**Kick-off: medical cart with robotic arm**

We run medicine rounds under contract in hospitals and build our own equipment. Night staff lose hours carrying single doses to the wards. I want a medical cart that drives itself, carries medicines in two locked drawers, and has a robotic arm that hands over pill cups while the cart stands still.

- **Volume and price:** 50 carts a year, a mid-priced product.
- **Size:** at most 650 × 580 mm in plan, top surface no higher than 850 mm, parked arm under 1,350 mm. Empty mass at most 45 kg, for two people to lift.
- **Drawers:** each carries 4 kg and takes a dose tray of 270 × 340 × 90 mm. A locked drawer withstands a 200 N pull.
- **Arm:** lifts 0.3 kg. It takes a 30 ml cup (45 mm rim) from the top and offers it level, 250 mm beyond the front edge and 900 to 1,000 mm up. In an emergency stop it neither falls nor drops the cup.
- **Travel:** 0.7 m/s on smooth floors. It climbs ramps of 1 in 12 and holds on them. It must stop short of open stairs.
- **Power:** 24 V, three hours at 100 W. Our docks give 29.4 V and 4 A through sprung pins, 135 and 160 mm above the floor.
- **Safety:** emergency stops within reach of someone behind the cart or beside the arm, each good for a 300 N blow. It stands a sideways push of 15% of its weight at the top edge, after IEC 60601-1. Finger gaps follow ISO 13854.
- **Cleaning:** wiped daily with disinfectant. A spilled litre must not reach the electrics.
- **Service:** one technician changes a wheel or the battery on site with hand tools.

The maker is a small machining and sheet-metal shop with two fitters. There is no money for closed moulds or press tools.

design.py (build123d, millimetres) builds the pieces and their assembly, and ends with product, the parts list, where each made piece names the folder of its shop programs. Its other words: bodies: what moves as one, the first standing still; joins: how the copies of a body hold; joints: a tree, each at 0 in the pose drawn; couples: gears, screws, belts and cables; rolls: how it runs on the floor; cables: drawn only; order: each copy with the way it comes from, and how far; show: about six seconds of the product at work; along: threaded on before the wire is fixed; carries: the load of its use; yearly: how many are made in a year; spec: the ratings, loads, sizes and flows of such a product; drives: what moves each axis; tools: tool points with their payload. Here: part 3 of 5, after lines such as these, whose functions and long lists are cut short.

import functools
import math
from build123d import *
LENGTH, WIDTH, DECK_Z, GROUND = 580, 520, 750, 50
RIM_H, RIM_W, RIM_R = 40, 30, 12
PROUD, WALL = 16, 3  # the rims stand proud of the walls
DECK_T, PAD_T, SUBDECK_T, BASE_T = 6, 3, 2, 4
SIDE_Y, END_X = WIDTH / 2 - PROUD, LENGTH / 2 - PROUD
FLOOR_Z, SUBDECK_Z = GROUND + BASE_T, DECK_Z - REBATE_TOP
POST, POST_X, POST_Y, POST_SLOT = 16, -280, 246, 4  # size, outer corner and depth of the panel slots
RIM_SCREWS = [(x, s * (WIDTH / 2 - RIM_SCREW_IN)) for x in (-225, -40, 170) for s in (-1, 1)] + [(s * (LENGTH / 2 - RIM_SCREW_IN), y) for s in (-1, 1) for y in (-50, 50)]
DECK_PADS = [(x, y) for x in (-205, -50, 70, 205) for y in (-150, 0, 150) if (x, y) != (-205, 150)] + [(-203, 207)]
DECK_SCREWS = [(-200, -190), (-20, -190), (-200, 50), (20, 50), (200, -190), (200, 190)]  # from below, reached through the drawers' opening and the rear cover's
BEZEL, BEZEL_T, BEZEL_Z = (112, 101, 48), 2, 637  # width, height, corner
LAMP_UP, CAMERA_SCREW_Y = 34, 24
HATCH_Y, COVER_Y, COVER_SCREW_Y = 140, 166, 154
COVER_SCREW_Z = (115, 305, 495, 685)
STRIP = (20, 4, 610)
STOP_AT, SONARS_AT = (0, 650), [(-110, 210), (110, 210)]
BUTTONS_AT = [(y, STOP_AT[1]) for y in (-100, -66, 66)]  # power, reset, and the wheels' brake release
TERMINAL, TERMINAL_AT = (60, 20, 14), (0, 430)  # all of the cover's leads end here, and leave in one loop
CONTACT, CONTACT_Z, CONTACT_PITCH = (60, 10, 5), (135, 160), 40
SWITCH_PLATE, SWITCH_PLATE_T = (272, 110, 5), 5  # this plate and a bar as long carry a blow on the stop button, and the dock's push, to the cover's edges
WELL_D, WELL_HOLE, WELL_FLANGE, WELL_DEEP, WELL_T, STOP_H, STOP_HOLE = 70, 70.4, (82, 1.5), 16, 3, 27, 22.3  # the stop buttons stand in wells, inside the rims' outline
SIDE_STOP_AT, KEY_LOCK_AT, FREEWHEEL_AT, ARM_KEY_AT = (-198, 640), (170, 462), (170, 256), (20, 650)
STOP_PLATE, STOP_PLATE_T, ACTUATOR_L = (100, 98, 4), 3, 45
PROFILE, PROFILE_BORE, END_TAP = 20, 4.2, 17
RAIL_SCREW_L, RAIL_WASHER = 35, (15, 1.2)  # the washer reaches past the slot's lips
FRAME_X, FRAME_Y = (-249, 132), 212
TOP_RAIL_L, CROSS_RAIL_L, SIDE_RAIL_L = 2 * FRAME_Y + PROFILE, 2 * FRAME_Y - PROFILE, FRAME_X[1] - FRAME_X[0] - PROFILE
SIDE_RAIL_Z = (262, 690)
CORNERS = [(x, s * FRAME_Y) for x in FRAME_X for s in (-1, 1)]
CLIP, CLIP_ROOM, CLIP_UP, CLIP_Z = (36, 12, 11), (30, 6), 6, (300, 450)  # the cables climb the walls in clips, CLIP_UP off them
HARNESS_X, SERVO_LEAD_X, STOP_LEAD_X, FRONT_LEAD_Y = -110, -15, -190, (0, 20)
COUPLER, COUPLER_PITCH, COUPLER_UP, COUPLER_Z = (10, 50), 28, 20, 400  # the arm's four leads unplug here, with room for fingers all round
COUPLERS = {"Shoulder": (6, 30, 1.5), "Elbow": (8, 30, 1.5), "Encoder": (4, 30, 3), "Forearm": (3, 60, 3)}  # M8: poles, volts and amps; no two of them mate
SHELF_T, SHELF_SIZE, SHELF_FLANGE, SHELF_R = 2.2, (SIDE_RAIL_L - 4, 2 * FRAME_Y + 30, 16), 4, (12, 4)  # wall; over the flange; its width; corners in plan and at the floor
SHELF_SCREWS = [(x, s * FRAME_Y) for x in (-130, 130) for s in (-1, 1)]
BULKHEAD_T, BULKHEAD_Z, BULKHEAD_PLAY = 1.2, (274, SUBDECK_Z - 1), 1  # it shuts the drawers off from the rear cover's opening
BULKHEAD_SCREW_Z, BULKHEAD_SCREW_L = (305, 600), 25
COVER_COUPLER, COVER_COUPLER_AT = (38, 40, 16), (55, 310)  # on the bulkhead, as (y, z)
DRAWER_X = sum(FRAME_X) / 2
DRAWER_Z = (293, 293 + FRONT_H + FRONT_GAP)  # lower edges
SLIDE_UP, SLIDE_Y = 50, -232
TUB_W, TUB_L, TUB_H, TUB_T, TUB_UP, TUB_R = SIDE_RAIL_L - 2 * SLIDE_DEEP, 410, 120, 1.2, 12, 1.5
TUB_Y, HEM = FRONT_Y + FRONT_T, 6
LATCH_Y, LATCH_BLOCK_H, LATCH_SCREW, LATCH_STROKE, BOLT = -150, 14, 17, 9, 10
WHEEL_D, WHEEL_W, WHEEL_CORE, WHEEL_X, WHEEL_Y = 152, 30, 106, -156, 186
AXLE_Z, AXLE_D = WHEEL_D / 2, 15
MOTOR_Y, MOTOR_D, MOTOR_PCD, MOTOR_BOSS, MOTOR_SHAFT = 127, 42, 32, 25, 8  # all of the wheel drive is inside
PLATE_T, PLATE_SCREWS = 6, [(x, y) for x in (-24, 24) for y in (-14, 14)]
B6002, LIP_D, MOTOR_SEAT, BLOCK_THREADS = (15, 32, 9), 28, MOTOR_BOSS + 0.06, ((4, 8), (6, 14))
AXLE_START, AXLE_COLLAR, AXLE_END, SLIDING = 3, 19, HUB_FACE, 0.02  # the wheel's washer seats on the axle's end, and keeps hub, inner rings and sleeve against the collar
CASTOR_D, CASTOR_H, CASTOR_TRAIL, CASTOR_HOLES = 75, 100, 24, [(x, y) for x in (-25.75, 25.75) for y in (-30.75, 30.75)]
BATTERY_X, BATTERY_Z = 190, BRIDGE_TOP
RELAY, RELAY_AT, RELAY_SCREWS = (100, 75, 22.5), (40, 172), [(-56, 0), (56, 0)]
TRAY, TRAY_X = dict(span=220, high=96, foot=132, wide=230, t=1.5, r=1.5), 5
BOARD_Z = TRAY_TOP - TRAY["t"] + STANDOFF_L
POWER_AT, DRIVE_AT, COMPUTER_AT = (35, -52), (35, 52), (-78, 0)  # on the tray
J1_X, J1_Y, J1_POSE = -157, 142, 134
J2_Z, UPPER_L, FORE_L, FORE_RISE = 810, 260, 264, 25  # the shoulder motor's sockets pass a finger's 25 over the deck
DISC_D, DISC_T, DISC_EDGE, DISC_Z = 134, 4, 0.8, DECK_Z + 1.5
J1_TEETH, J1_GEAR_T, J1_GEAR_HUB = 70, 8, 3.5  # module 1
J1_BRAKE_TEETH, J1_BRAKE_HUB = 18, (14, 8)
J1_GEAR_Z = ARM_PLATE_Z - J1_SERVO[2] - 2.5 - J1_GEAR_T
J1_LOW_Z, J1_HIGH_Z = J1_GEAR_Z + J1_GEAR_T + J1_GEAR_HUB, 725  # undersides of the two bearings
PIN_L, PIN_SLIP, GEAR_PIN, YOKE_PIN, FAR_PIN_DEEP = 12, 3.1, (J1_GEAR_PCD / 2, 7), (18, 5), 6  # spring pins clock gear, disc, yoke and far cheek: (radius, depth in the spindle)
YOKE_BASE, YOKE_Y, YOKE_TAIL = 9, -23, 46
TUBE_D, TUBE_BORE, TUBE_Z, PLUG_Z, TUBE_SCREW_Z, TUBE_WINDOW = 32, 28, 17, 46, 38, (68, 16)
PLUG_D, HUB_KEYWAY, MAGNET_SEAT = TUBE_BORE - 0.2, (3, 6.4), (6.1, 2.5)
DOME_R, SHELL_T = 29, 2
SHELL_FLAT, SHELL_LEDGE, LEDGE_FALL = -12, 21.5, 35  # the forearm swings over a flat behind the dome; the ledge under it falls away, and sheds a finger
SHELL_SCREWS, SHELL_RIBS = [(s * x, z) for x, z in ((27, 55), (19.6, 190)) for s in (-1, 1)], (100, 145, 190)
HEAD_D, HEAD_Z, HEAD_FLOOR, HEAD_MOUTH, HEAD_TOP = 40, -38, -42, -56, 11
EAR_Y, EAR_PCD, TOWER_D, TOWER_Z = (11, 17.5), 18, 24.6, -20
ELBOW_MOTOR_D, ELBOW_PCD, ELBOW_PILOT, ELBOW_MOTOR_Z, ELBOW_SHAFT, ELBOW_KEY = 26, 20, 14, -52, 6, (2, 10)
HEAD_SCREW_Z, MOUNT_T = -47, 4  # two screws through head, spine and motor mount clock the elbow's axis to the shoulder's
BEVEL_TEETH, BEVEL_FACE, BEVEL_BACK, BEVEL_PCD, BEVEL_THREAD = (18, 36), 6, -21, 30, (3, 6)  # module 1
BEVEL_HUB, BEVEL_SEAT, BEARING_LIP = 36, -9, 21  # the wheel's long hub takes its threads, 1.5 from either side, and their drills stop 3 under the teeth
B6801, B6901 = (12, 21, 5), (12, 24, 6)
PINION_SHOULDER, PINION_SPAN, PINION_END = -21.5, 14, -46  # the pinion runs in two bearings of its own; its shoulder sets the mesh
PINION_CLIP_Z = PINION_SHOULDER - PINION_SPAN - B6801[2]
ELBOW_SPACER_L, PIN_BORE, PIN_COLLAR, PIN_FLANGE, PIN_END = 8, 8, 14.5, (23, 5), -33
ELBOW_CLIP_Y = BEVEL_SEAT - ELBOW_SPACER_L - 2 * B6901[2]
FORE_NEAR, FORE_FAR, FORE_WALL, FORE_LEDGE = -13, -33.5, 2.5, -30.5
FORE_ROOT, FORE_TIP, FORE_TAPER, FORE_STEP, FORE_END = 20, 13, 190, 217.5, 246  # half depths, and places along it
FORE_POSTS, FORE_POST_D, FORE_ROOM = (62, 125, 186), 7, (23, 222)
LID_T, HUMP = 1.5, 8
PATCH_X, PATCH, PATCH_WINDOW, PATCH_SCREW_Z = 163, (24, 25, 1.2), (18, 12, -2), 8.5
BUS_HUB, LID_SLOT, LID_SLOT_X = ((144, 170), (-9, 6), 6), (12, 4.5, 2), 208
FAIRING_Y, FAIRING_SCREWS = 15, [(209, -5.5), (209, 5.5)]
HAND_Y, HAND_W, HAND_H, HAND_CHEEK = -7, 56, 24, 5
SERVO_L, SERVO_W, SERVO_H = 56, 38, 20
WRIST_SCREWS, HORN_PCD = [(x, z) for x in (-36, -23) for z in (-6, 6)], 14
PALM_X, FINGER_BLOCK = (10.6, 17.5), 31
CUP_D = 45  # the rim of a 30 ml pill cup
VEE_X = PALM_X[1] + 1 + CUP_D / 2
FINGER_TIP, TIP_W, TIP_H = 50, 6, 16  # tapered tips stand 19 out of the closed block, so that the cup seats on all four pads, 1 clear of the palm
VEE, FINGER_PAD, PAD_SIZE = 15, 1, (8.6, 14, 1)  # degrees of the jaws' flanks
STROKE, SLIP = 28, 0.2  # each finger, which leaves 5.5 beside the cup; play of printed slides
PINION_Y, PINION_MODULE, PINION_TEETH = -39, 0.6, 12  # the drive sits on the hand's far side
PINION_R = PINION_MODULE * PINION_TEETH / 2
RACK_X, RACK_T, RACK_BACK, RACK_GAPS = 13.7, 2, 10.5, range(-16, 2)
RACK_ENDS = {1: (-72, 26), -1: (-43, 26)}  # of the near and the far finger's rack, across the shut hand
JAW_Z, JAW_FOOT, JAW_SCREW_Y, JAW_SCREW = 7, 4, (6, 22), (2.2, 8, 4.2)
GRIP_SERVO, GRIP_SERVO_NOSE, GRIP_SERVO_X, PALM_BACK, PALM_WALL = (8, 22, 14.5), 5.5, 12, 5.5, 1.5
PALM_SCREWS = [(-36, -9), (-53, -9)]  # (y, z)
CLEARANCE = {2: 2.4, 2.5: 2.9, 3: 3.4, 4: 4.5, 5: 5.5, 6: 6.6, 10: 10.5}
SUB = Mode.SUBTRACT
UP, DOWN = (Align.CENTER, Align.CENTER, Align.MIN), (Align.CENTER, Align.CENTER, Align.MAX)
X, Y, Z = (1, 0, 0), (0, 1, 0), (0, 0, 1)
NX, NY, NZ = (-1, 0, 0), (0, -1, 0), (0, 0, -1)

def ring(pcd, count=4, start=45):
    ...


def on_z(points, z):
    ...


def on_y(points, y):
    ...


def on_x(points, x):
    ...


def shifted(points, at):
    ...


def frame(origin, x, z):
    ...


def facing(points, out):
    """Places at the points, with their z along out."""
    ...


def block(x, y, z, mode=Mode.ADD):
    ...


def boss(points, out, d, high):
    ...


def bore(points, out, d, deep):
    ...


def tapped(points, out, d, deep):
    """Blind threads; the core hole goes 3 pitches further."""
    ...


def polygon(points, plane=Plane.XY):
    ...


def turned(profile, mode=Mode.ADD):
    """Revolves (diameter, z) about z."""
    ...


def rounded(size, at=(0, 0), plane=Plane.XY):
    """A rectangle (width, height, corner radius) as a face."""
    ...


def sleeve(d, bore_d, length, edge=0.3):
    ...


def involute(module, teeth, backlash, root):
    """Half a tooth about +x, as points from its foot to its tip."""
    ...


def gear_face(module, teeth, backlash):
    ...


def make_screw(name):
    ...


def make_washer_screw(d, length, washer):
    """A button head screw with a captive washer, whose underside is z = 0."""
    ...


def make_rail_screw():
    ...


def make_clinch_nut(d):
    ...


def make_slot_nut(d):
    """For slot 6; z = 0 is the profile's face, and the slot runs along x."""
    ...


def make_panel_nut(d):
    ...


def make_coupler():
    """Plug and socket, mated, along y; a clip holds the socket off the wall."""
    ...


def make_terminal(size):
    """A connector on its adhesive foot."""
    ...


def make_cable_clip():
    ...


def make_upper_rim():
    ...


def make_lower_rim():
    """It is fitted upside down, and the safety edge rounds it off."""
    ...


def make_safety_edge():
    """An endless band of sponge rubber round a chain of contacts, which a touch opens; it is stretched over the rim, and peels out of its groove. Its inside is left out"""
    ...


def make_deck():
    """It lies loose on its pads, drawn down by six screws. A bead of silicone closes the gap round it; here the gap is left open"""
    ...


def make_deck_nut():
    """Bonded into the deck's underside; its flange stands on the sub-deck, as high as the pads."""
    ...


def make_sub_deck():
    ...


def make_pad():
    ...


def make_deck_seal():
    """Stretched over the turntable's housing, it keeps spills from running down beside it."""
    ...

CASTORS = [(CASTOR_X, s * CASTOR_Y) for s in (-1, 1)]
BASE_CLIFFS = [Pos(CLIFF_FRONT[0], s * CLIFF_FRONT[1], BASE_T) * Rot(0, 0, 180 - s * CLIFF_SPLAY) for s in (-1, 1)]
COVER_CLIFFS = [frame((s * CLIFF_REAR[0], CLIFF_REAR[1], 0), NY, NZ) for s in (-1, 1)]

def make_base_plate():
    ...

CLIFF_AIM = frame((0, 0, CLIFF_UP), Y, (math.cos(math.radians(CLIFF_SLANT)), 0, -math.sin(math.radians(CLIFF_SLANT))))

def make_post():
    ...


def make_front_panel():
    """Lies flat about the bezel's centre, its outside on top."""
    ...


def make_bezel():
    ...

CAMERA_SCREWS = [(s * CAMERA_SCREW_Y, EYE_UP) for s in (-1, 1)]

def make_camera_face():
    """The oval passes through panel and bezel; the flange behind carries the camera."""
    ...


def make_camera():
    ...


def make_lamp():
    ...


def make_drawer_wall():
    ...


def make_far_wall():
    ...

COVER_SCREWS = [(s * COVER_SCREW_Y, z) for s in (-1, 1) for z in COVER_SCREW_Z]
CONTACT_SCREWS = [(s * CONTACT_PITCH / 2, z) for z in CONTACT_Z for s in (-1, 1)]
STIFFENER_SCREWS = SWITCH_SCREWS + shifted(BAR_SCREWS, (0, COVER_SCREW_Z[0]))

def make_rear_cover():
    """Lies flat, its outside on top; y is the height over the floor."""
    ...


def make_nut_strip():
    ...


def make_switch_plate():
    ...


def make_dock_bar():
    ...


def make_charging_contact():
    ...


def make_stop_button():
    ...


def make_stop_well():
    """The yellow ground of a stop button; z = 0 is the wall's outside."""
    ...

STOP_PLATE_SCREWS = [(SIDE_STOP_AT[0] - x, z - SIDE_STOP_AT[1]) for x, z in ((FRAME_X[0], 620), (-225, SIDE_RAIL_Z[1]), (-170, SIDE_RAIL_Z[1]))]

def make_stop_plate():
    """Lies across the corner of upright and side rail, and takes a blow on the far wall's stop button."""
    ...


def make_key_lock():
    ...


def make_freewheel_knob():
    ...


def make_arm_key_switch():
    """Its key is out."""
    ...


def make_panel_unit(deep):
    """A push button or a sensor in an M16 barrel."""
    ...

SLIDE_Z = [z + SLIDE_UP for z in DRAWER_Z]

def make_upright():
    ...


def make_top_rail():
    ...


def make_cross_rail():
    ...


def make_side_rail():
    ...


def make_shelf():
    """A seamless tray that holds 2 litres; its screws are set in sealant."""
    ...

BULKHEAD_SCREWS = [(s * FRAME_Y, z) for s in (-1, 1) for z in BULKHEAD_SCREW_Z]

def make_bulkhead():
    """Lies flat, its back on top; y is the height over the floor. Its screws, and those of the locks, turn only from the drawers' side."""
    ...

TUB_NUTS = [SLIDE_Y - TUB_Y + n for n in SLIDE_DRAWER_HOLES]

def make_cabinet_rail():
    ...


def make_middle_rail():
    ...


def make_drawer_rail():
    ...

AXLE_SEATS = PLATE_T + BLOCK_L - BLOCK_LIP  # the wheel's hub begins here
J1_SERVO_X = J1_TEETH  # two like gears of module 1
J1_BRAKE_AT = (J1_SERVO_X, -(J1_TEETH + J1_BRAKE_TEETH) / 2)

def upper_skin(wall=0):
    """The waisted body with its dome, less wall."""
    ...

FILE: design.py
def forearm_room(wall):
    """What the forearm sweeps behind the dome, to 120 degrees each way."""
    side, out = math.tan(math.radians(30)), math.tan(math.radians(LEDGE_FALL))
    apex, fall = UPPER_L - SHELL_LEDGE * math.hypot(1, side) - wall * (math.hypot(1, side, out) - out), 40 * side
    outline = [(0, apex), (40, apex - fall), (40, UPPER_L + 60), (-40, UPPER_L + 60), (-40, apex - fall)]
    return Solid.extrude(polygon(outline, Plane.XZ.offset(-SHELL_FLAT - wall)), (0, -30, -30 * out))


def half_shell(side):
    rear = side < 0
    with BuildPart() as p:
        add(upper_skin() - forearm_room(0) if rear else upper_skin())
        block((-50, 50), (0, -side * 50), (0, 300), SUB)
        with BuildPart(mode=SUB):
            add(upper_skin(SHELL_T) - forearm_room(SHELL_T) if rear else upper_skin(SHELL_T))
            for z in SHELL_RIBS:  # they centre it on the spine; the gap at the front is the cable's
                for s in (-1, 1):
                    block((s * (0 if rear else 4), s * 50), (-50, 50), (z - 1, z + 1), SUB)
            bore(on_y(SHELL_SCREWS, side * 30), (0, side, 0), 6.6, 31)
            if rear:
                bore([(0, -40, TUBE_SCREW_Z)], NY, 10, 30)
        bore([(0, 0, SHELL_RIBS[-1] + 5)], Z, TUBE_D + 0.1, SHELL_RIBS[-1])
        bore([(0, 0, SHELL_RIBS[-1] + 5)], Z, TUBE_D + 2 * SLIP, SHELL_RIBS[-1] - SHELL_RIBS[0] + 10)
        if rear:
            bore(on_y(SHELL_SCREWS, 0), Y, CLEARANCE[2.5], 4)
            bore(on_y(SHELL_SCREWS, -4), Y, 4.9, 30)
            bore([(0, -TUBE_D / 2, TUBE_SCREW_Z)], Y, CLEARANCE[3], 5)
            bore([(0, -TUBE_D / 2 - 3, TUBE_SCREW_Z)], Y, 6.2, 20)
            bore([(0, SHELL_FLAT, UPPER_L)], NY, 41, SHELL_T + 0.5)  # the bevel gear passes through
            bore([(0, 0, UPPER_L)], Z, TOWER_D + 1.4, -HEAD_Z)  # and the seat of the pinion's bearings
            extrude(rounded((24, 16, 3), (0, -16), Plane.XY.offset(10)), amount=21, mode=SUB)  # the cables come in here
        else:
            bore(on_y(SHELL_SCREWS, 0), NY, 3.5, 7)
    return p.part


def make_front_shell():
    return half_shell(1)


def make_rear_shell():
    return half_shell(-1)


# ---- Elbow, about its axis

HEAD_OUTSIDE = [(HEAD_D - 1, HEAD_MOUTH), (HEAD_D, HEAD_MOUTH + 0.5), (HEAD_D, HEAD_TOP)]
HEAD_SEAT, HEAD_LAND, LAND_Z = B6801[1] - 0.01, 19, (PINION_CLIP_Z + B6801[2], PINION_SHOULDER - B6801[2])  # M7
HEAD_BORE = [(TUBE_D + 1, HEAD_MOUTH), (TUBE_D + 0.1, HEAD_MOUTH + 0.5), (TUBE_D + 0.1, HEAD_FLOOR), (HEAD_SEAT + 0.6, HEAD_FLOOR), (HEAD_SEAT, HEAD_FLOOR + 0.3), (HEAD_SEAT, LAND_Z[0]),
             (HEAD_LAND, LAND_Z[0]), (HEAD_LAND, LAND_Z[1])]
HEAD_TOP_BORE = [(HEAD_SEAT + 0.6, HEAD_TOP), (HEAD_SEAT + 0.6, TOWER_Z), (HEAD_SEAT, TOWER_Z - 0.3), (HEAD_SEAT, LAND_Z[1])]
HEAD_SCREWS = [([(s * HEAD_D / 2, 0, HEAD_SCREW_Z)], (s, 0, 0)) for s in (-1, 1)]


def tower_line(r, far):
    """Round the far side of the pinion's seat, and out to both sides at 45 degrees."""
    a = r * math.sqrt(0.5)
    return Wire([Edge.make_line((far, far - 2 * a), (a, -a)), Edge.make_three_point_arc((a, -a), (0, -r), (-a, -a)), Edge.make_line((-a, -a), (-far, far - 2 * a))])


def make_elbow_head():
    """A socket for the spine, seats for the pinion's bearings and an ear for the pin."""
    edge = tower_line(TOWER_D / 2, HEAD_D)
    with BuildPart() as p:
        turned([*HEAD_OUTSIDE, *HEAD_TOP_BORE, *HEAD_BORE[::-1]])
        block((-HEAD_D, HEAD_D), (-HEAD_D, EAR_Y[0]), (TOWER_Z, HEAD_TOP), SUB)
        outside = Face(Wire([*edge.edges(), *Wire.make_polygon([edge @ 1, (-HEAD_D, -HEAD_D), (HEAD_D, -HEAD_D), edge @ 0], close=False).edges()]))
        extrude(Pos(0, 0, HEAD_Z) * outside, amount=TOWER_Z - HEAD_Z, dir=Z, mode=SUB)
        block((-HEAD_D, HEAD_D), (EAR_Y[1], HEAD_D), (HEAD_MOUTH, HEAD_TOP), SUB)  # the cable passes this flat
        bore([(0, EAR_Y[1], 0)], Y, B6901[0], EAR_Y[1] - EAR_Y[0])
        bore(on_y(ring(EAR_PCD), EAR_Y[1]), Y, CLEARANCE[3], EAR_Y[1] - EAR_Y[0])
        bore(*HEAD_SCREWS[0], PIN_SLIP, HEAD_D)
    return p.part


MOUNT_TOP, MOUNT_BORE, MOUNT_ROOM = PINION_CLIP_Z - 0.3, 13, 4.8
MOUNT_OUTSIDE = [(PLUG_D - 1, ELBOW_MOTOR_Z), (PLUG_D, ELBOW_MOTOR_Z + 0.5), (PLUG_D, HEAD_FLOOR - 0.5), (PLUG_D - 1, HEAD_FLOOR), (HEAD_SEAT - 0.03, HEAD_FLOOR), (HEAD_SEAT - 0.03, MOUNT_TOP)]
MOUNT_INSIDE = [(HEAD_LAND, MOUNT_TOP), (HEAD_LAND, HEAD_FLOOR), (MOUNT_BORE, HEAD_FLOOR), (MOUNT_BORE, ELBOW_MOTOR_Z + 2.3), (ELBOW_PILOT + 0.02, ELBOW_MOTOR_Z + 2.3), (ELBOW_PILOT + 0.02, ELBOW_MOTOR_Z)]


def make_elbow_motor_mount():
    """Slides up the spine with the gear motor, and centres it in the lower bearing's seat."""
    with BuildPart() as p:
        turned(MOUNT_OUTSIDE + MOUNT_INSIDE)
        bore(on_z(ring(ELBOW_PCD), ELBOW_MOTOR_Z), NZ, CLEARANCE[2.5], MOUNT_T)
        bore(on_z(ring(ELBOW_PCD), MOUNT_TOP), Z, MOUNT_ROOM, MOUNT_TOP - ELBOW_MOTOR_Z - MOUNT_T)
        bore(*HEAD_SCREWS[0], 3, HEAD_D)
    return p.part


def make_elbow_gearbox():
    with BuildPart() as p:
        turned([(6.1, -6.8), (10.2, -6.8), (10.2, -10), (0, -10), (0, -44), (ELBOW_MOTOR_D, -44), (ELBOW_MOTOR_D, 0), (ELBOW_PILOT, 0), (ELBOW_PILOT, 2), (6.1, 2)])
        bore(on_z(ring(ELBOW_PCD), 0), Z, 2.5, 6)
    return p.part


def bevel_gear(teeth, mate, back, hub, bore_d):
    """Module 1, straight teeth; the cone's apex is the origin, and the body lies below it."""
    cone, reach = math.atan2(teeth, mate), math.hypot(teeth, mate) / 2
    virtual, inner = teeth / math.cos(cone), 1 - BEVEL_FACE / reach
    place = lambda up, y=0: Vector(teeth / 2 + up * math.cos(cone), y, -mate / 2 + up * math.sin(cone))
    flank = [(x - virtual / 2, y) for x, y in involute(1, virtual, 0.1, 1.6)]
    heel = [place(up, y) for up, y in flank] + [place(up, -y) for up, y in flank[::-1]]
    tooth = Solid.make_loft([Wire.make_polygon(heel), Wire.make_polygon([v * inner for v in heel])], ruled=True)
    root, under = place(-1.25) * 1.005, place(-2.2) * 1.005
    toe, below = root * (inner - 0.02), min(under.Z, root.Z - 1.5)
    with BuildPart() as p:
        turned([(bore_d, toe.Z), (2 * toe.X, toe.Z), (2 * root.X, root.Z), (2 * root.X, below), (hub, below - 0.5), (hub, back), (bore_d, back)])
        with PolarLocations(0, teeth):
            add(tooth)
    return p.part


PIN_GROOVE = (11.5, 1.1)  # DIN 471


def clip_groove(z):
    turned([(d, z - down) for d, down in ((PIN_GROOVE[0], 0), (13, 0), (13, PIN_GROOVE[1]), PIN_GROOVE)], SUB)


def make_bevel_pinion():
    shank = B6801[0] - SLIDING
    with BuildPart() as p:
        add(bevel_gear(*BEVEL_TEETH, PINION_SHOULDER, 14, ELBOW_SHAFT))
        turned([(ELBOW_SHAFT, PINION_END), (shank - 1, PINION_END), (shank, PINION_END + 0.5), (shank, PINION_SHOULDER), (ELBOW_SHAFT, PINION_SHOULDER)])
        clip_groove(PINION_CLIP_Z)
        block((-ELBOW_KEY[0] / 2, ELBOW_KEY[0] / 2), (0, (ELBOW_SHAFT + ELBOW_KEY[0]) / 2), (PINION_END, 0), SUB)  # DIN 6885 keyway
    return p.part


def make_bevel_gear():
    """The forearm's near bearing lies in it, under the teeth; its hub is piloted in the forearm."""
    with BuildPart() as p:
        add(bevel_gear(*BEVEL_TEETH[::-1], BEVEL_BACK, BEVEL_HUB, BEARING_LIP))
        bore([(0, 0, BEVEL_BACK)], NZ, B6901[1], BEVEL_SEAT - BEVEL_BACK)
        tapped(on_z(ring(BEVEL_PCD), BEVEL_BACK), NZ, *BEVEL_THREAD)
    return p.part


PIN_D, PIN_BACK = B6901[0] - SLIDING, EAR_Y[0] - PIN_FLANGE[1]
PIN = [(11.2, EAR_Y[1]), (PIN_D, EAR_Y[1] - 0.8), (PIN_D, EAR_Y[0]), (PIN_FLANGE[0], EAR_Y[0]), (PIN_FLANGE[0], PIN_BACK), (PIN_COLLAR, PIN_BACK), (PIN_COLLAR, BEVEL_SEAT), (PIN_D, BEVEL_SEAT),
       (PIN_D, PIN_END + 0.5), (11, PIN_END)]


def make_elbow_pin():
    """Hollow, for the forearm's cable and its plug; four screws draw its flange to the ear. Its z is the arm's y."""
    with BuildPart() as p:
        turned([(PIN_BORE, EAR_Y[1]), *PIN, (PIN_BORE, PIN_END)])
        clip_groove(ELBOW_CLIP_Y)
        bore(on_z(ring(EAR_PCD), EAR_Y[0]), Z, 3, PIN_FLANGE[1])
    return p.part


def make_elbow_spacer():
    return sleeve(B6901[1] - 0.1, BEARING_LIP, ELBOW_SPACER_L)


# ---- Forearm, along x from the elbow

def fore_outline(inset=0, start=None, end=FORE_END, corner=0):
    """Its side, drawn in by inset, between start and end."""
    root, tip = FORE_ROOT - inset, FORE_TIP - inset
    with BuildSketch(mode=Mode.PRIVATE) as s:
        Circle(root)
        Polygon((0, -root), (FORE_TAPER, -tip), (end, -tip), (end, tip), (FORE_TAPER, tip), (0, root), align=None)
        if start:
            split(bisect_by=Plane.YZ.offset(start))
            fillet(s.vertices().group_by(Axis.X)[0], corner)
        if corner:
            fillet(s.vertices().group_by(Axis.X)[-1], corner)
    return s.sketch.face()


def at_y(y):
    return Plane.XZ.offset(-y)


LID_SCREWS = [(x, 0) for x in FORE_POSTS]
SERVO_SCREWS = shifted(WRIST_SCREWS, (FORE_L, 0))
SERVO_SEAT = HAND_Y - SERVO_W / 2
FORE_PILOT, LID_THREAD = BEVEL_HUB + 0.03, (2.5, 6)


def fore_ledge():
    return fore_outline(FORE_WALL - 0.5, end=FORE_END - 2, corner=3.5)


def fore_hollow():
    return fore_outline(FORE_WALL - 0.3, *FORE_ROOM, corner=3.5)


def patch_window():
    return rounded((*PATCH_WINDOW[:2], 3.5), (PATCH_X, PATCH_WINDOW[2]), at_y(FORE_NEAR))


def make_forearm():
    with BuildPart() as p:
        extrude(at_y(FORE_FAR) * fore_outline(), amount=FORE_NEAR - FORE_FAR, dir=Y)
        extrude(at_y(FORE_FAR) * fore_ledge(), amount=FORE_LEDGE - FORE_FAR, dir=Y, mode=SUB)
        extrude(at_y(FORE_FAR) * fore_hollow(), amount=FORE_NEAR - FORE_WALL - FORE_FAR, dir=Y, mode=SUB)
        boss(on_y(LID_SCREWS, FORE_FAR), Y, FORE_POST_D, FORE_NEAR - FORE_FAR - 1)
        tapped(on_y(LID_SCREWS, FORE_FAR), NY, *LID_THREAD)
        block((FORE_STEP, FORE_END), (SERVO_SEAT, FORE_NEAR), (-FORE_TIP, FORE_TIP), SUB)
        bore([(0, FORE_NEAR, 0)], Y, FORE_PILOT, FORE_NEAR - BEVEL_BACK)
        bore([(0, FORE_NEAR, 0)], Y, B6901[1], FORE_NEAR - ELBOW_CLIP_Y)
        bore([(0, FORE_NEAR, 0)], Y, BEARING_LIP, FORE_NEAR - FORE_FAR)
        bore(on_y(ring(BEVEL_PCD), FORE_NEAR), Y, CLEARANCE[3], FORE_NEAR - FORE_LEDGE)
        bore(on_y(SERVO_SCREWS, SERVO_SEAT), Y, CLEARANCE[2.5], SERVO_SEAT - FORE_LEDGE)
        bore(on_y(FAIRING_SCREWS, FORE_NEAR), Y, CLEARANCE[3], FORE_WALL)
        bore([(PATCH_X, FORE_NEAR, PATCH_SCREW_Z)], Y, 2, FORE_WALL)
        extrude(patch_window(), amount=FORE_WALL, dir=NY, mode=SUB)
    return p.part


def make_forearm_lid():
    """Its hump gives the cable room to bend out of the elbow pin"""
    outside = FORE_FAR - LID_T
    hump = lambda wall: [rounded((long - 2 * wall, wide - 2 * wall, wide / 2 - wall - 0.5), (x, 0), at_y(y + wall)) for long, wide, x, y in ((74, 37.5, 18, outside), (56, 24, 14, outside - HUMP))]
    with BuildPart() as p:
        extrude(at_y(FORE_FAR) * fore_outline(), amount=LID_T, dir=NY)
        loft(hump(0))
        loft(hump(LID_T), mode=SUB)
        bore(on_y(LID_SCREWS, FORE_FAR), Y, CLEARANCE[2.5], LID_T)
        extrude(rounded(LID_SLOT, (LID_SLOT_X, 0), at_y(FORE_FAR)), amount=LID_T, dir=NY, mode=SUB)  # the gripper's lead leaves here
    return p.part


def make_plug_cover():
    """The square cover over the bus hub's service socket."""
    with BuildPart() as p:
        extrude(rounded((*PATCH[:2], 2), (PATCH_X, 0), at_y(FORE_NEAR)), amount=PATCH[2], dir=Y)
        extrude(rounded((PATCH_WINDOW[0] - 0.4, PATCH_WINDOW[1] - 0.4, 3.5), (PATCH_X, PATCH_WINDOW[2]), at_y(FORE_NEAR)), amount=2, dir=NY)
        bore([(PATCH_X, FORE_NEAR, PATCH_SCREW_Z)], NY, CLEARANCE[2], PATCH[2])
    return p.part


def make_bus_hub():
    """Fixed behind the window; two sockets in each end are reached under the forearm's lid."""
    (x, z, thick), back = BUS_HUB, FORE_NEAR - FORE_WALL
    with BuildPart() as p:
        block(x, (back, back - thick), z)
        block((PATCH_X - 6, PATCH_X), (back, back - 4), (PATCH_WINDOW[2] - 1.75, PATCH_WINDOW[2] + 1.75), SUB)
    return p.part


def make_wrist_fairing():
    """Flares the forearm out to the servo's width, and covers the servo's face."""
    inner = HAND_Y + SERVO_W / 2 + 0.2
    with BuildPart() as p:
        with BuildSketch() as s:
            Polygon((FORE_TAPER - 6, FORE_NEAR), (FORE_STEP, FORE_NEAR), (FORE_STEP, inner), (FORE_END, inner), (FORE_END, FAIRING_Y), (FORE_STEP, FAIRING_Y),
                    (FORE_TAPER + 4, FORE_NEAR + 1), (FORE_TAPER - 6, FORE_NEAR + 1), align=None)
            fillet(s.vertices().sort_by_distance((FORE_TAPER + 4, FORE_NEAR + 1, 0))[0], 16)
        extrude(amount=FORE_TIP, both=True)
        fillet(p.edges().filter_by(Axis.Y).group_by(Axis.X)[-1], 2.5)
        bore(on_y(FAIRING_SCREWS, FORE_NEAR), NY, 4, 7)
    return p.part


def make_elbow_sensor():
    with BuildPart() as p:
        block((9.7, 21), (FORE_LEDGE, FORE_LEDGE - 1), (-6, 6))
        block((9.7, 12.7), (FORE_LEDGE - 1, FORE_LEDGE - 2), (-1.5, 1.5))
        block((16, 21), (FORE_LEDGE - 1, FORE_LEDGE - 2.8), (-4, 4))
    return p.part


# ---- Wrist and gripper, about the wrist axis

HORN_SCREWS = [(0, -HORN_PCD / 2), (0, HORN_PCD / 2)]
CHEEK_IN, BUSH_D = HAND_W / 2 - HAND_CHEEK, 5.5  # the bush is sold oversize for a seat reamed H7, and the wrist pin's head keeps it in


def servo_slice(y0, y1):
    boss([(0, y0, 0)], Y, SERVO_H, y1 - y0)
    block((SERVO_H / 2 - SERVO_L, 0), (y0, y1), (-SERVO_H / 2, SERVO_H / 2))


def make_wrist_servo_back():
    with BuildPart() as p:
        servo_slice(-SERVO_W / 2, -12)
        boss([(0, -SERVO_W / 2, 0)], NY, 8, 3.5)
        bore([(0, -SERVO_W / 2 - 3.5, 0)], NY, 3, 7)
        bore(on_y(WRIST_SCREWS, -SERVO_W / 2), NY, 2.5, 5)
    return p.part


def make_wrist_servo_middle():
    with BuildPart() as p:
        servo_slice(-12, 12)
    return p.part


def make_wrist_servo_front():
    with BuildPart() as p:
        servo_slice(12, SERVO_W / 2)
        bore([(0, SERVO_W / 2, 0)], Y, 8.1, 6)
    return p.part


def make_wrist_horn():
    with BuildPart() as p:
        boss([(0, CHEEK_IN, 0)], NY, 19, 3.6)
        boss([(0, CHEEK_IN, 0)], NY, 8, 9.9)
        bore([(0, CHEEK_IN, 0)], Y, 4, 7)
        bore(on_y(HORN_SCREWS, CHEEK_IN), Y, 2, 3.6)
    return p.part


def make_wrist_bush():
    with BuildPart() as p:
        turned([(4.04, 0), (BUSH_D, 0), (BUSH_D, 4), (9.5, 4), (9.5, 4.75), (4.04, 4.75)])
    return p.part


def make_wrist_pin():
    with BuildPart() as p:
        turned([(0, -5), (3, -5), (3, 0), (4, 0), (4, 6.4), (7, 6.4), (7, 9), (0, 9)])
        with BuildSketch(Plane.XY.offset(9)):
            RegularPolygon(1, 6, major_radius=False)
        extrude(amount=-1.8, mode=SUB)
    return p.part


RACK_TIP, RACK_FACE = PINION_R - PINION_MODULE, RACK_X + RACK_T

SERVO_ROOM = GRIP_SERVO[0] / 2 + 0.15, (PINION_Y + GRIP_SERVO_NOSE + 0.15, PINION_Y + GRIP_SERVO_NOSE - GRIP_SERVO[1] - 0.15)  # half its height, and its ends
CAP_H, CAP_Y, CAP_EAR = SERVO_ROOM[0] + PALM_WALL, (SERVO_ROOM[1][0] + PALM_WALL, SERVO_ROOM[1][1] - PALM_WALL), 2
GRIP_SERVO_BACK, GRIP_LEAD_Y = GRIP_SERVO_X - GRIP_SERVO[2], PINION_Y - 10


def servo_room():
    block((GRIP_SERVO_BACK, GRIP_SERVO_X), SERVO_ROOM[1], (-SERVO_ROOM[0], SERVO_ROOM[0]), SUB)


def make_palm():
    """A thin face with a T-slot for each rack; they run on to the pinion on the far side."""
    h, w, end = HAND_H / 2, HAND_W / 2, RACK_ENDS[1][0]
    with BuildPart() as p:
        extrude(polygon([(PALM_X[0], -1.5), (PALM_X[0] + 2.1, -h), (PALM_X[1], -h), (PALM_X[1], h), (PALM_X[0] + 2.1, h), (PALM_X[0], 1.5)], Plane.XZ), amount=w, both=True)
        for s in (-1, 1):
            boss([(0, s * CHEEK_IN, 0)], (0, s, 0), HAND_H, HAND_CHEEK)
            block((0, 13), (s * CHEEK_IN, s * w), (-h, h))
        block((PALM_BACK, PALM_X[1]), (-w, CAP_Y[1]), (-h, CAP_H))
        block((GRIP_SERVO_X, PALM_X[1]), (-w, end), (-h, PALM_WALL - RACK_TIP))
        for s, near in ((-1, w), (1, RACK_ENDS[-1][1] + SLIP)):
            block((RACK_X - SLIP, RACK_FACE + SLIP), (end, near), (s * (RACK_TIP - SLIP), s * (RACK_BACK + SLIP)), SUB)
            mouth = (s * (JAW_Z - JAW_FOOT / 2 - SLIP), s * (JAW_Z + JAW_FOOT / 2 + SLIP))
            block((RACK_FACE, PALM_X[1]), (0, w) if s < 0 else (end, 0), mouth, SUB)
        servo_room()
        bore([(RACK_FACE + SLIP, PINION_Y, 0)], X, 2 * (PINION_R + PINION_MODULE + SLIP), RACK_FACE + SLIP - GRIP_SERVO_X)
        bore(on_x(PALM_SCREWS, PALM_BACK), NX, 1.7, 6)
        bore([(0, w, 0)], Y, CLEARANCE[4], HAND_CHEEK)
        bore(on_y(HORN_SCREWS, w), Y, CLEARANCE[2], HAND_CHEEK)
        bore(on_y(HORN_SCREWS, w), Y, 4.2, 2)
        bore([(0, -w, 0)], NY, BUSH_D, HAND_CHEEK)
    return p.part


def make_palm_lid():
    """Holds the grip servo in the palm."""
    with BuildPart() as p:
        block((GRIP_SERVO_BACK - PALM_WALL, PALM_BACK), CAP_Y, (-CAP_H, CAP_H))
        block((PALM_BACK - CAP_EAR, PALM_BACK), CAP_Y, (-HAND_H / 2, 0))
        servo_room()
        block((GRIP_SERVO_BACK - PALM_WALL, GRIP_SERVO_BACK), (GRIP_LEAD_Y - 3.5, GRIP_LEAD_Y + 3.5), (-2, 2), SUB)  # the lead's plug passes it
        bore(on_x(PALM_SCREWS, PALM_BACK), X, CLEARANCE[2], CAP_EAR)
    return p.part


VEE_Y = FINGER_PAD + (FINGER_TIP - VEE_X) * math.tan(math.radians(VEE))
CUP_GRIP = round((CUP_D / 2 + FINGER_PAD) / math.cos(math.radians(VEE)) - VEE_Y, 1)  # each finger's travel as its pads meet the cup


def make_finger():
    """The near one; the far one is the same, turned over. Its foot is screwed to the rack."""
    h, w, back = HAND_H / 2, HAND_W / 2, PALM_X[1] + SLIP
    with BuildPart() as p:
        extrude(polygon([(back, FINGER_PAD), (2 * VEE_X - FINGER_TIP, FINGER_PAD), (VEE_X, VEE_Y), (FINGER_TIP, FINGER_PAD), (FINGER_TIP, TIP_W), (FINGER_BLOCK, w), (back, w)]), amount=h, both=True)
        extrude(polygon([(back, -h), (FINGER_BLOCK, -h), (FINGER_TIP, -TIP_H / 2), (FINGER_TIP, TIP_H / 2), (FINGER_BLOCK, h), (back, h)], Plane.XZ), amount=w, both=True, mode=Mode.INTERSECT)
        block((RACK_FACE, back), (FINGER_PAD, RACK_ENDS[1][1]), (-JAW_Z - JAW_FOOT / 2, JAW_FOOT / 2 - JAW_Z))
        bore([(RACK_FACE, y, -JAW_Z) for y in JAW_SCREW_Y], NX, 1.7, JAW_SCREW[1])
    return p.part


def rack_screws(side):
    return [(y - side * PINION_Y, PINION_R - JAW_Z) for y in JAW_SCREW_Y]


def rack_blank(side):
    """The near finger's (1) or the far finger's (-1), about the pinion's pitch point; it opens toward +x."""
    a, b = sorted(side * (y - PINION_Y) for y in RACK_ENDS[side])
    return polygon([(a, PINION_R - RACK_BACK), (b, PINION_R - RACK_BACK), (b, PINION_MODULE), (a, PINION_MODULE)])


def rack(side):
    """The teeth end just past the stroke, which keeps the finger in."""
    step, slope = math.pi * PINION_MODULE, math.tan(math.radians(20))
    half = [(step / 4 + RACK_BACKLASH / 2 + y * slope, y) for y in (-1.25 * PINION_MODULE, PINION_MODULE)]
    with BuildPart() as p:
        extrude(rack_blank(side), amount=RACK_T, dir=Z)
        with BuildSketch():
            with Locations(*((k * step, 0) for k in RACK_GAPS)):
                Polygon(*half, *[(-x, y) for x, y in half[::-1]], align=None)
        extrude(amount=RACK_T, mode=SUB)
        bore(on_z(rack_screws(side), 0), NZ, CLEARANCE[2], RACK_T)
        with Locations(*on_z(rack_screws(side), 0)):
            Cone(JAW_SCREW[2] / 2, 0.6, JAW_SCREW[2] / 2 - 0.6, align=UP, mode=SUB)
    return p.part


def make_near_rack():
    return rack(1)


def make_far_rack():
    return rack(-1)


def make_jaw_screw():
    d, long, head = JAW_SCREW
    with BuildPart() as p:
        turned([(0, -long), (d - 0.8, -long), (d, 0.8 - long), (d, (d - head) / 2), (head, 0), (0, 0)])
        with BuildSketch():
            RegularPolygon(0.7, 6, major_radius=False)
        extrude(amount=-0.9, mode=SUB)
    return p.part


def make_finger_pad():
    with BuildPart() as p:
        extrude(rounded(PAD_SIZE), amount=FINGER_PAD)
    return p.part


PINION_W, PINION_SQUARE, PINION_PILOT, PINION_BACKLASH, RACK_BACKLASH = 3, 2.55, 2.6, 0.05, 0.12


def make_grip_pinion():
    with BuildPart() as p:
        extrude(gear_face(PINION_MODULE, PINION_TEETH, PINION_BACKLASH), amount=PINION_W, dir=Z)
        Hole(PINION_PILOT / 2)
        Box(PINION_SQUARE, PINION_SQUARE, PINION_W, align=UP, mode=SUB)  # takes the servo's square output
    return p.part


def make_grip_servo_shaft():
    with BuildPart() as p:
        boss([(0, 0, 0)], NZ, 3.8, 4.5)
        Box(PINION_SQUARE - 0.05, PINION_SQUARE - 0.05, PINION_W - 0.2, align=UP)
    return p.part


def make_grip_servo():
    with BuildPart() as p:
        extrude(rounded((*GRIP_SERVO[:2], 1), (0, GRIP_SERVO_NOSE - GRIP_SERVO[1] / 2)), amount=GRIP_SERVO[2])
        bore([(0, 0, GRIP_SERVO[2])], Z, 3.9, 4)
    return p.part


# ---- Where things stand

def each(place, points, out, piece):
    return [place * spot * piece for spot in facing(points, out)]


WORLD, TURN = Location(), Pos(J1_X, J1_Y, 0)
ARM = TURN * Rot(0, 0, J1_POSE)
YOKE = ARM * Pos(0, 0, DISC_Z + DISC_T)
UPPER = ARM * Pos(0, 0, J2_Z)
ELBOW = UPPER * Pos(0, 0, UPPER_L)
FORE = ELBOW * Rot(0, -FORE_RISE, 0)
HAND = FORE * Pos(FORE_L, HAND_Y, 0)
ALONG_Y = Rot(-90, 0, 0)  # turns a piece's z to y
FAR = UPPER * Pos(0, YOKE_Y, 0) * ALONG_Y
J1_DRIVE = TURN * Pos(J1_SERVO_X, 0, 0)
J1_PHASE = 180 / J1_TEETH - J1_POSE % (360 / J1_TEETH)
J1_MESH = J1_DRIVE * Rot(0, 0, J1_PHASE)
J1_HOLD = TURN * Pos(*J1_BRAKE_AT, 0)
J1_HOLD_MESH = J1_HOLD * Pos(0, 0, J1_GEAR_Z) * Rot(0, 0, 180 / J1_BRAKE_TEETH - 90 - (J1_PHASE + 90) % (360 / J1_TEETH) * J1_TEETH / J1_BRAKE_TEETH)
ELBOW_DRIVE = ELBOW * Pos(0, 0, ELBOW_MOTOR_Z)
PINION = ELBOW * Rot(0, 0, 90)
GRIP = HAND * frame((0, PINION_Y, 0), NZ, X)
FINGERS = [HAND, HAND * Rot(180, 0, 0)]  # near, far
RACKS = [finger * frame((RACK_X, side * PINION_Y, -PINION_R), Y, X) for finger, side in zip(FINGERS, (1, -1))]
FACE = frame((WALL - END_X, 0, BEZEL_Z), NY, NX)
COVER = frame((END_X, 0, 0), Y, X)
BULKHEAD = frame((FRAME_X[1] + PROFILE / 2, 0, 0), Y, X)
LOWER_RIM = Pos(0, 0, GROUND + RIM_H) * Rot(180, 0, 0)
SIDE_STOP, KEY_LOCK, FREEWHEEL, ARM_KEY = (frame((x, SIDE_Y, z), NX, Y) for x, z in (SIDE_STOP_AT, KEY_LOCK_AT, FREEWHEEL_AT, ARM_KEY_AT))
WELLS = [COVER * Pos(*STOP_AT, WALL), SIDE_STOP]
STOP_BACK = SIDE_STOP * Pos(0, 0, -WELL_DEEP - WELL_T - STOP_PLATE_T)
CLIFF_HOLDERS = [Pos(0, 0, GROUND) * place for place in BASE_CLIFFS] + [COVER * place for place in COVER_CLIFFS]
CLIFFS = [place * CLIFF_AIM for place in CLIFF_HOLDERS]
WHEELS = [frame((WHEEL_X, s * MOTOR_Y, AXLE_Z), (-s, 0, 0), (0, s, 0)) for s in (-1, 1)]  # left, right
CASTOR = [Pos(*at, CASTOR_H) for at in CASTORS]
CROSS_RAILS = [frame((x, -CROSS_RAIL_L / 2, z), X, Y) for z in SLIDE_Z for x in FRAME_X]
SLIDES = [frame((x + s * PROFILE / 2, SLIDE_Y, z), NY, (s, 0, 0)) for z in SLIDE_Z for x, s in zip(FRAME_X, (1, -1))]
FRONTS = [frame((DRAWER_X, TUB_Y, z), X, NY) for z in DRAWER_Z]
TUBS = [Pos(DRAWER_X, TUB_Y, z + TUB_UP) for z in DRAWER_Z]
LATCH_BLOCKS = [Pos(FRAME_X[1], LATCH_Y, z + PROFILE / 2) for z in SLIDE_Z]
LATCHES = [at * Pos(0, 0, LATCH_BLOCK_H) for at in LATCH_BLOCKS]
CLIPS = ([frame((x, SIDE_Y - WALL, z), X, NY) for x, z in [(HARNESS_X, CLIP_Z[0])] + [(x, z) for x in (SERVO_LEAD_X, STOP_LEAD_X) for z in CLIP_Z]]
         + [frame((WALL - END_X, sum(FRONT_LEAD_Y) / 2, z), Y, X) for z in CLIP_Z])
COUPLER_X = [HARNESS_X + COUPLER_PITCH * (k - 1.5) for k in range(len(COUPLERS))]
COUPLER_AT = [frame((x, SIDE_Y - WALL, COUPLER_Z), X, NY) for x in COUPLER_X]
SHELF = Pos(DRAWER_X, 0, SIDE_RAIL_Z[0] + PROFILE / 2)
TRAY_AT, CRADLE_AT, RELAY_PLACE = Pos(TRAY_X, 0, FLOOR_Z), Pos(BATTERY_X, 0, BATTERY_Z), Pos(*RELAY_AT, FLOOR_Z)
POWER, DRIVE, COMPUTER = (Pos(TRAY_X + x, y, BOARD_Z) for x, y in (POWER_AT, DRIVE_AT, COMPUTER_AT))
WRIST_PIN = HAND * Pos(0, -SERVO_W / 2 - 3.5, 0) * Rot(90, 0, 0)

SCREWS = {  # those of the wheel drives and the arm that go into metal are set with medium thread locker
    "Motor screw": "ISO10642 M4x12", "Motor plate screw": "ISO4762 M4x12", "Wheel box screw": "TAPPING 3.5x13", "Block bolt": "ISO7380 M6x16",
    "Castor bolt": "ISO7380 M6x16", "Bridge screw": "ISO4762 M5x65", "Lower rim screw": "TAPPING 3.5x16", "Upper rim screw": "TAPPING 3.5x13", "Cradle screw": "ISO7380 M4x6",
    "Tray screw": "ISO7380 M4x6", "Board screw": "ISO4762 M3x6", "Computer screw": "ISO4762 M2.5x6", "Scanner screw": "ISO4762 M3x8", "Foot screw": "ISO7380 M5x16",
    "Top screw": "ISO7380 M5x35", "Shelf screw": "ISO7380 M4x6", "Slide screw": "ISO7380 M4x6",
    "Tub screw": "ISO7380 M4x5", "Front screw": "ISO7380 M4x6", "Knob screw": "ISO7380 M4x16", "Latch screw": "ISO4762 M4x20", "Camera screw": "TAPPING 2.2x6.5",
    "Cover screw": "ISO7380 M4x10", "Stiffener screw": "ISO7380 M4x8", "Contact screw": "ISO7380 M3x8", "Arm plate screw": "ISO4762 M5x10", "Housing screw": "ISO4762 M5x12", "Spindle gear screw": "ISO4762 M4x20",
    "Turntable servo screw": "ISO4762 M2.5x10", "Servo gear screw": "ISO4762 M3x12", "Yoke screw": "ISO7380 M4x18", "Gearbox screw": "ISO4762 M3x12", "Stepper screw": "ISO4762 M4x10", "Coupling set screw": "ISO4026 M4x5",
    "Far cheek screw": "ISO4762 M3x14", "Encoder screw": "ISO7045 M2x6", "Hub set screw": "ISO4026 M4x5", "Spine screw": "ISO7380 M3x8", "Rear shell screw": "ISO7380 M3x12",
    "Shell screw": "ISO4762 M2.5x8", "Elbow motor screw": "ISO4762 M2.5x8", "Head screw": "ISO7380 M3x12", "Elbow pin screw": "ISO7380 M3x12", "Bevel gear screw": "ISO4762 M3x14", "Lid screw": "ISO7380 M2.5x6",
    "Plug cover screw": "ISO7045 M2x4", "Fairing screw": "ISO7380 M3x6", "Wrist servo screw": "ISO4762 M2.5x8", "Horn screw": "ISO7045 M2x6", "Horn centre screw": "ISO7380 M4x10",
    "Palm screw": "TAPPING 2.2x6.5", "Cliff holder screw": "TAPPING 3.5x13", "Relay screw": "ISO7380 M4x6", "Stop plate screw": "ISO7380 M4x8",
    "Pan screw": "ISO4762 M4x8", "Deck screw": "ISO7380 M4x8", "Turntable brake screw": "ISO4762 M3x10", "Brake pinion set screw": "ISO4026 M4x5",
}


def screws(name, places, points, out):
    """One screw at each point of each place, its head toward out."""
    return [copy for place in (places if isinstance(places, list) else [places]) for copy in each(place, points, out, make_screw(SCREWS[name]))]


def copies(places, piece, local=WORLD):
    return [place * local * piece for place in places]


def spots(places, points, turn=WORLD):
    return [place * Pos(*p) * turn for place in places for p in points]


if __name__ == "__main__":
    WHEEL_BEARINGS = spots(WHEELS, [(0, 0, PLATE_T), (0, 0, AXLE_SEATS - B6002[2])])
    J1_BEARINGS = spots([TURN], [(0, 0, J1_LOW_Z), (0, 0, J1_HIGH_Z)])
    J3_BEARINGS = spots([FORE * ALONG_Y], [(0, 0, BEVEL_SEAT - B6901[2]), (0, 0, ELBOW_CLIP_Y)])
    PINION_BEARINGS = spots([ELBOW], [(0, 0, LAND_Z[1]), (0, 0, PINION_CLIP_Z)])
    FLANKS = [Pos(VEE_X, VEE_Y, 0) * Rot(0, 0, -s * VEE) * frame((s * (FINGER_TIP - VEE_X) / 2 / math.cos(math.radians(VEE)), 0, 0), X, NY) for s in (-1, 1)]
    NUT_M4, LENGTHWAYS = make_slot_nut(4), Rot(0, 0, 90)
    TUB_SIDES = [([(s * (TUB_W / 2 - TUB_T), y, SLIDE_UP - TUB_UP) for y in TUB_NUTS], (-s, 0, 0)) for s in (-1, 1)]
    assembly = Compound(children=[
        # Cabinet
        Pos(0, 0, GROUND) * make_base_plate(),  # Base plate-1
        LOWER_RIM * make_lower_rim(),  # Lower rim-1
        LOWER_RIM * make_safety_edge(),  # Safety edge-1
        Pos(0, 0, DECK_Z - RIM_H) * make_upper_rim(),  # Upper rim-1
        Pos(0, 0, SUBDECK_Z) * make_sub_deck(),  # Sub-deck-1
        Pos(0, 0, DECK_Z - DECK_T) * make_deck(),  # Deck-1
        *copies(spots([WORLD], on_z(DECK_SCREWS, DECK_Z - DECK_T)), make_deck_nut()),  # Deck nut
        *screws("Deck screw", WORLD, on_z(DECK_SCREWS, SUBDECK_Z), NZ),  # Deck screw
        *copies(spots([WORLD], on_z(DECK_PADS, SUBDECK_Z + SUBDECK_T)), make_pad()),  # Deck pad
        TURN * Pos(0, 0, SUBDECK_Z + SUBDECK_T) * make_deck_seal(),  # Deck seal-1
        *screws("Lower rim screw", WORLD, on_z(RIM_SCREWS, GROUND), NZ),  # Lower rim screw
        *screws("Upper rim screw", WORLD, on_z(RIM_SCREWS, SUBDECK_Z + SUBDECK_T), Z),  # Upper rim screw
        *copies([Pos(POST_X, -POST_Y, DECK_Z - RIM_H) * Rot(180, 0, 0), Pos(POST_X, POST_Y, GROUND + RIM_H)], make_post()),  # Post
        FACE * make_front_panel(),  # Front panel-1
        FACE * Pos(0, 0, WALL) * make_bezel(),  # Sensor bezel-1
        FACE * make_camera_face(),  # Camera face-1
        FACE * make_camera(),  # Camera-1
        *screws("Camera screw", FACE, on_z(CAMERA_SCREWS, -7.6), NZ),  # Camera screw
        FACE * Pos(0, LAMP_UP, WALL - 1) * make_lamp(),  # Status lamp-1
        WORLD * make_drawer_wall(),  # Drawer wall-1
        WORLD * make_far_wall(),  # Far wall-1
        *copies(CLIPS, make_cable_clip()),  # Cable clip
        COUPLER_AT[0] * make_coupler(),  # Shoulder coupler-1
        COUPLER_AT[1] * make_coupler(),  # Elbow coupler-1
        COUPLER_AT[2] * make_coupler(),  # Encoder coupler-1
        COUPLER_AT[3] * make_coupler(),  # Forearm coupler-1
        KEY_LOCK * make_key_lock(),  # Key lock-1
        FREEWHEEL * make_freewheel_knob(),  # Freewheel knob-1
        ARM_KEY * make_arm_key_switch(),  # Arm key switch-1
        *copies([KEY_LOCK, FREEWHEEL, ARM_KEY], make_panel_nut(22), Pos(0, 0, -WALL - 4)),  # Actuator nut
        *copies(spots([COVER], [(s * COVER_SCREW_Y, (DECK_Z + GROUND) / 2, -WALL - STRIP[1]) for s in (-1, 1)]), make_nut_strip()),  # Nut strip
        COVER * make_rear_cover(),  # Rear cover-1
        *screws("Cover screw", COVER, on_z(COVER_SCREWS, WALL), Z),  # Cover screw
        COVER * Pos(0, 0, -SWITCH_PLATE_T) * make_switch_plate(),  # Switch plate-1
        COVER * Pos(0, COVER_SCREW_Z[0], -STRIP[1]) * make_dock_bar(),  # Dock bar-1
        *screws("Stiffener screw", COVER, on_z(STIFFENER_SCREWS, WALL), Z),  # Stiffener screw
        *copies(spots([COVER], [(0, z, WALL) for z in CONTACT_Z]), make_charging_contact()),  # Charging contact
        *screws("Contact screw", COVER, on_z(CONTACT_SCREWS, 0), NZ),  # Contact screw
        *copies(WELLS, make_stop_well()),  # Stop well
        *copies(WELLS, make_stop_button(), Pos(0, 0, -WELL_DEEP)),  # Stop button
        *copies([WELLS[0] * Pos(0, 0, -WELL_DEEP - WELL_T), STOP_BACK], make_panel_nut(22), Pos(0, 0, -4)),  # Stop button nut
        STOP_BACK * make_stop_plate(),  # Stop plate-1
        *[STOP_BACK * Pos(*point, 0) * turn * NUT_M4 for point, turn in zip(STOP_PLATE_SCREWS, (LENGTHWAYS, WORLD, WORLD))],  # Stop plate nut
        *screws("Stop plate screw", STOP_BACK, on_z(STOP_PLATE_SCREWS, STOP_PLATE_T), Z),  # Stop plate screw
        COVER * Pos(*BUTTONS_AT[0], WALL) * make_panel_unit(30),  # Power button-1
        COVER * Pos(*BUTTONS_AT[1], WALL) * make_panel_unit(30),  # Reset button-1
        COVER * Pos(*BUTTONS_AT[2], WALL) * make_panel_unit(30),  # Brake release button-1
        *each(COVER, on_z(SONARS_AT, WALL), Z, make_panel_unit(36)),  # Ultrasonic sensor
        *each(COVER, on_z(BUTTONS_AT, -SWITCH_PLATE_T) + on_z(SONARS_AT, 0), NZ, make_panel_nut(16)),  # Panel nut
        COVER * Pos(*TERMINAL_AT, -TERMINAL[2]) * make_terminal(TERMINAL),  # Cover terminal-1
        # Frame
        *copies(spots([WORLD], on_z(CORNERS, FLOOR_Z)), make_upright()),  # Upright
        *copies(CROSS_RAILS, make_cross_rail()),  # Cross rail
        *copies([frame((FRAME_X[0] + PROFILE / 2, s * FRAME_Y, z), Y, X) for z in SIDE_RAIL_Z for s in (-1, 1)], make_side_rail()),  # Side rail
        *copies([frame((x, -TOP_RAIL_L / 2, SUBDECK_Z - PROFILE / 2), X, Y) for x in FRAME_X], make_top_rail()),  # Top rail
        *screws("Foot screw", WORLD, on_z(CORNERS, GROUND), NZ),  # Foot screw
        *screws("Top screw", WORLD, on_z(CORNERS, SUBDECK_Z + SUBDECK_T), Z),  # Top screw
        *copies(CROSS_RAILS, make_rail_screw(), Pos(0, 0, -PROFILE) * Rot(180, 0, 0)),  # Cross rail screw
        *copies(CROSS_RAILS, make_rail_screw(), Pos(0, 0, CROSS_RAIL_L + PROFILE)),  # Cross rail screw
        *each(WORLD, [(FRAME_X[0] - PROFILE / 2, s * FRAME_Y, z) for z in SIDE_RAIL_Z for s in (-1, 1)], NX, make_rail_screw()),  # Side rail screw
        *each(WORLD, [(FRAME_X[1] + PROFILE / 2, s * FRAME_Y, z) for z in SIDE_RAIL_Z for s in (-1, 1)], X, make_rail_screw()),  # Side rail screw
        SHELF * make_shelf(),  # Spill shelf-1
        *copies(spots([SHELF], on_z(SHELF_SCREWS, 0)), NUT_M4),  # Shelf nut
        *screws("Shelf screw", SHELF, on_z(SHELF_SCREWS, SHELF_T), Z),  # Shelf screw
        BULKHEAD * make_bulkhead(),  # Bulkhead-1
        *each(BULKHEAD, on_z(BULKHEAD_SCREWS, BULKHEAD_T), Z, make_clinch_nut(5)),  # Bulkhead nut
        *each(BULKHEAD, on_z(BULKHEAD_SCREWS, -PROFILE), NZ, make_washer_screw(5, BULKHEAD_SCREW_L, RAIL_WASHER)),  # Bulkhead screw
        BULKHEAD * Pos(*COVER_COUPLER_AT, BULKHEAD_T) * make_terminal(COVER_COUPLER),  # Cover coupler-1
        # Drawers, the lower one first
        *copies(SLIDES, make_cabinet_rail()),  # Cabinet rail
        *copies(SLIDES, make_middle_rail()),  # Middle rail
        *copies(SLIDES, make_drawer_rail()),  # Drawer rail
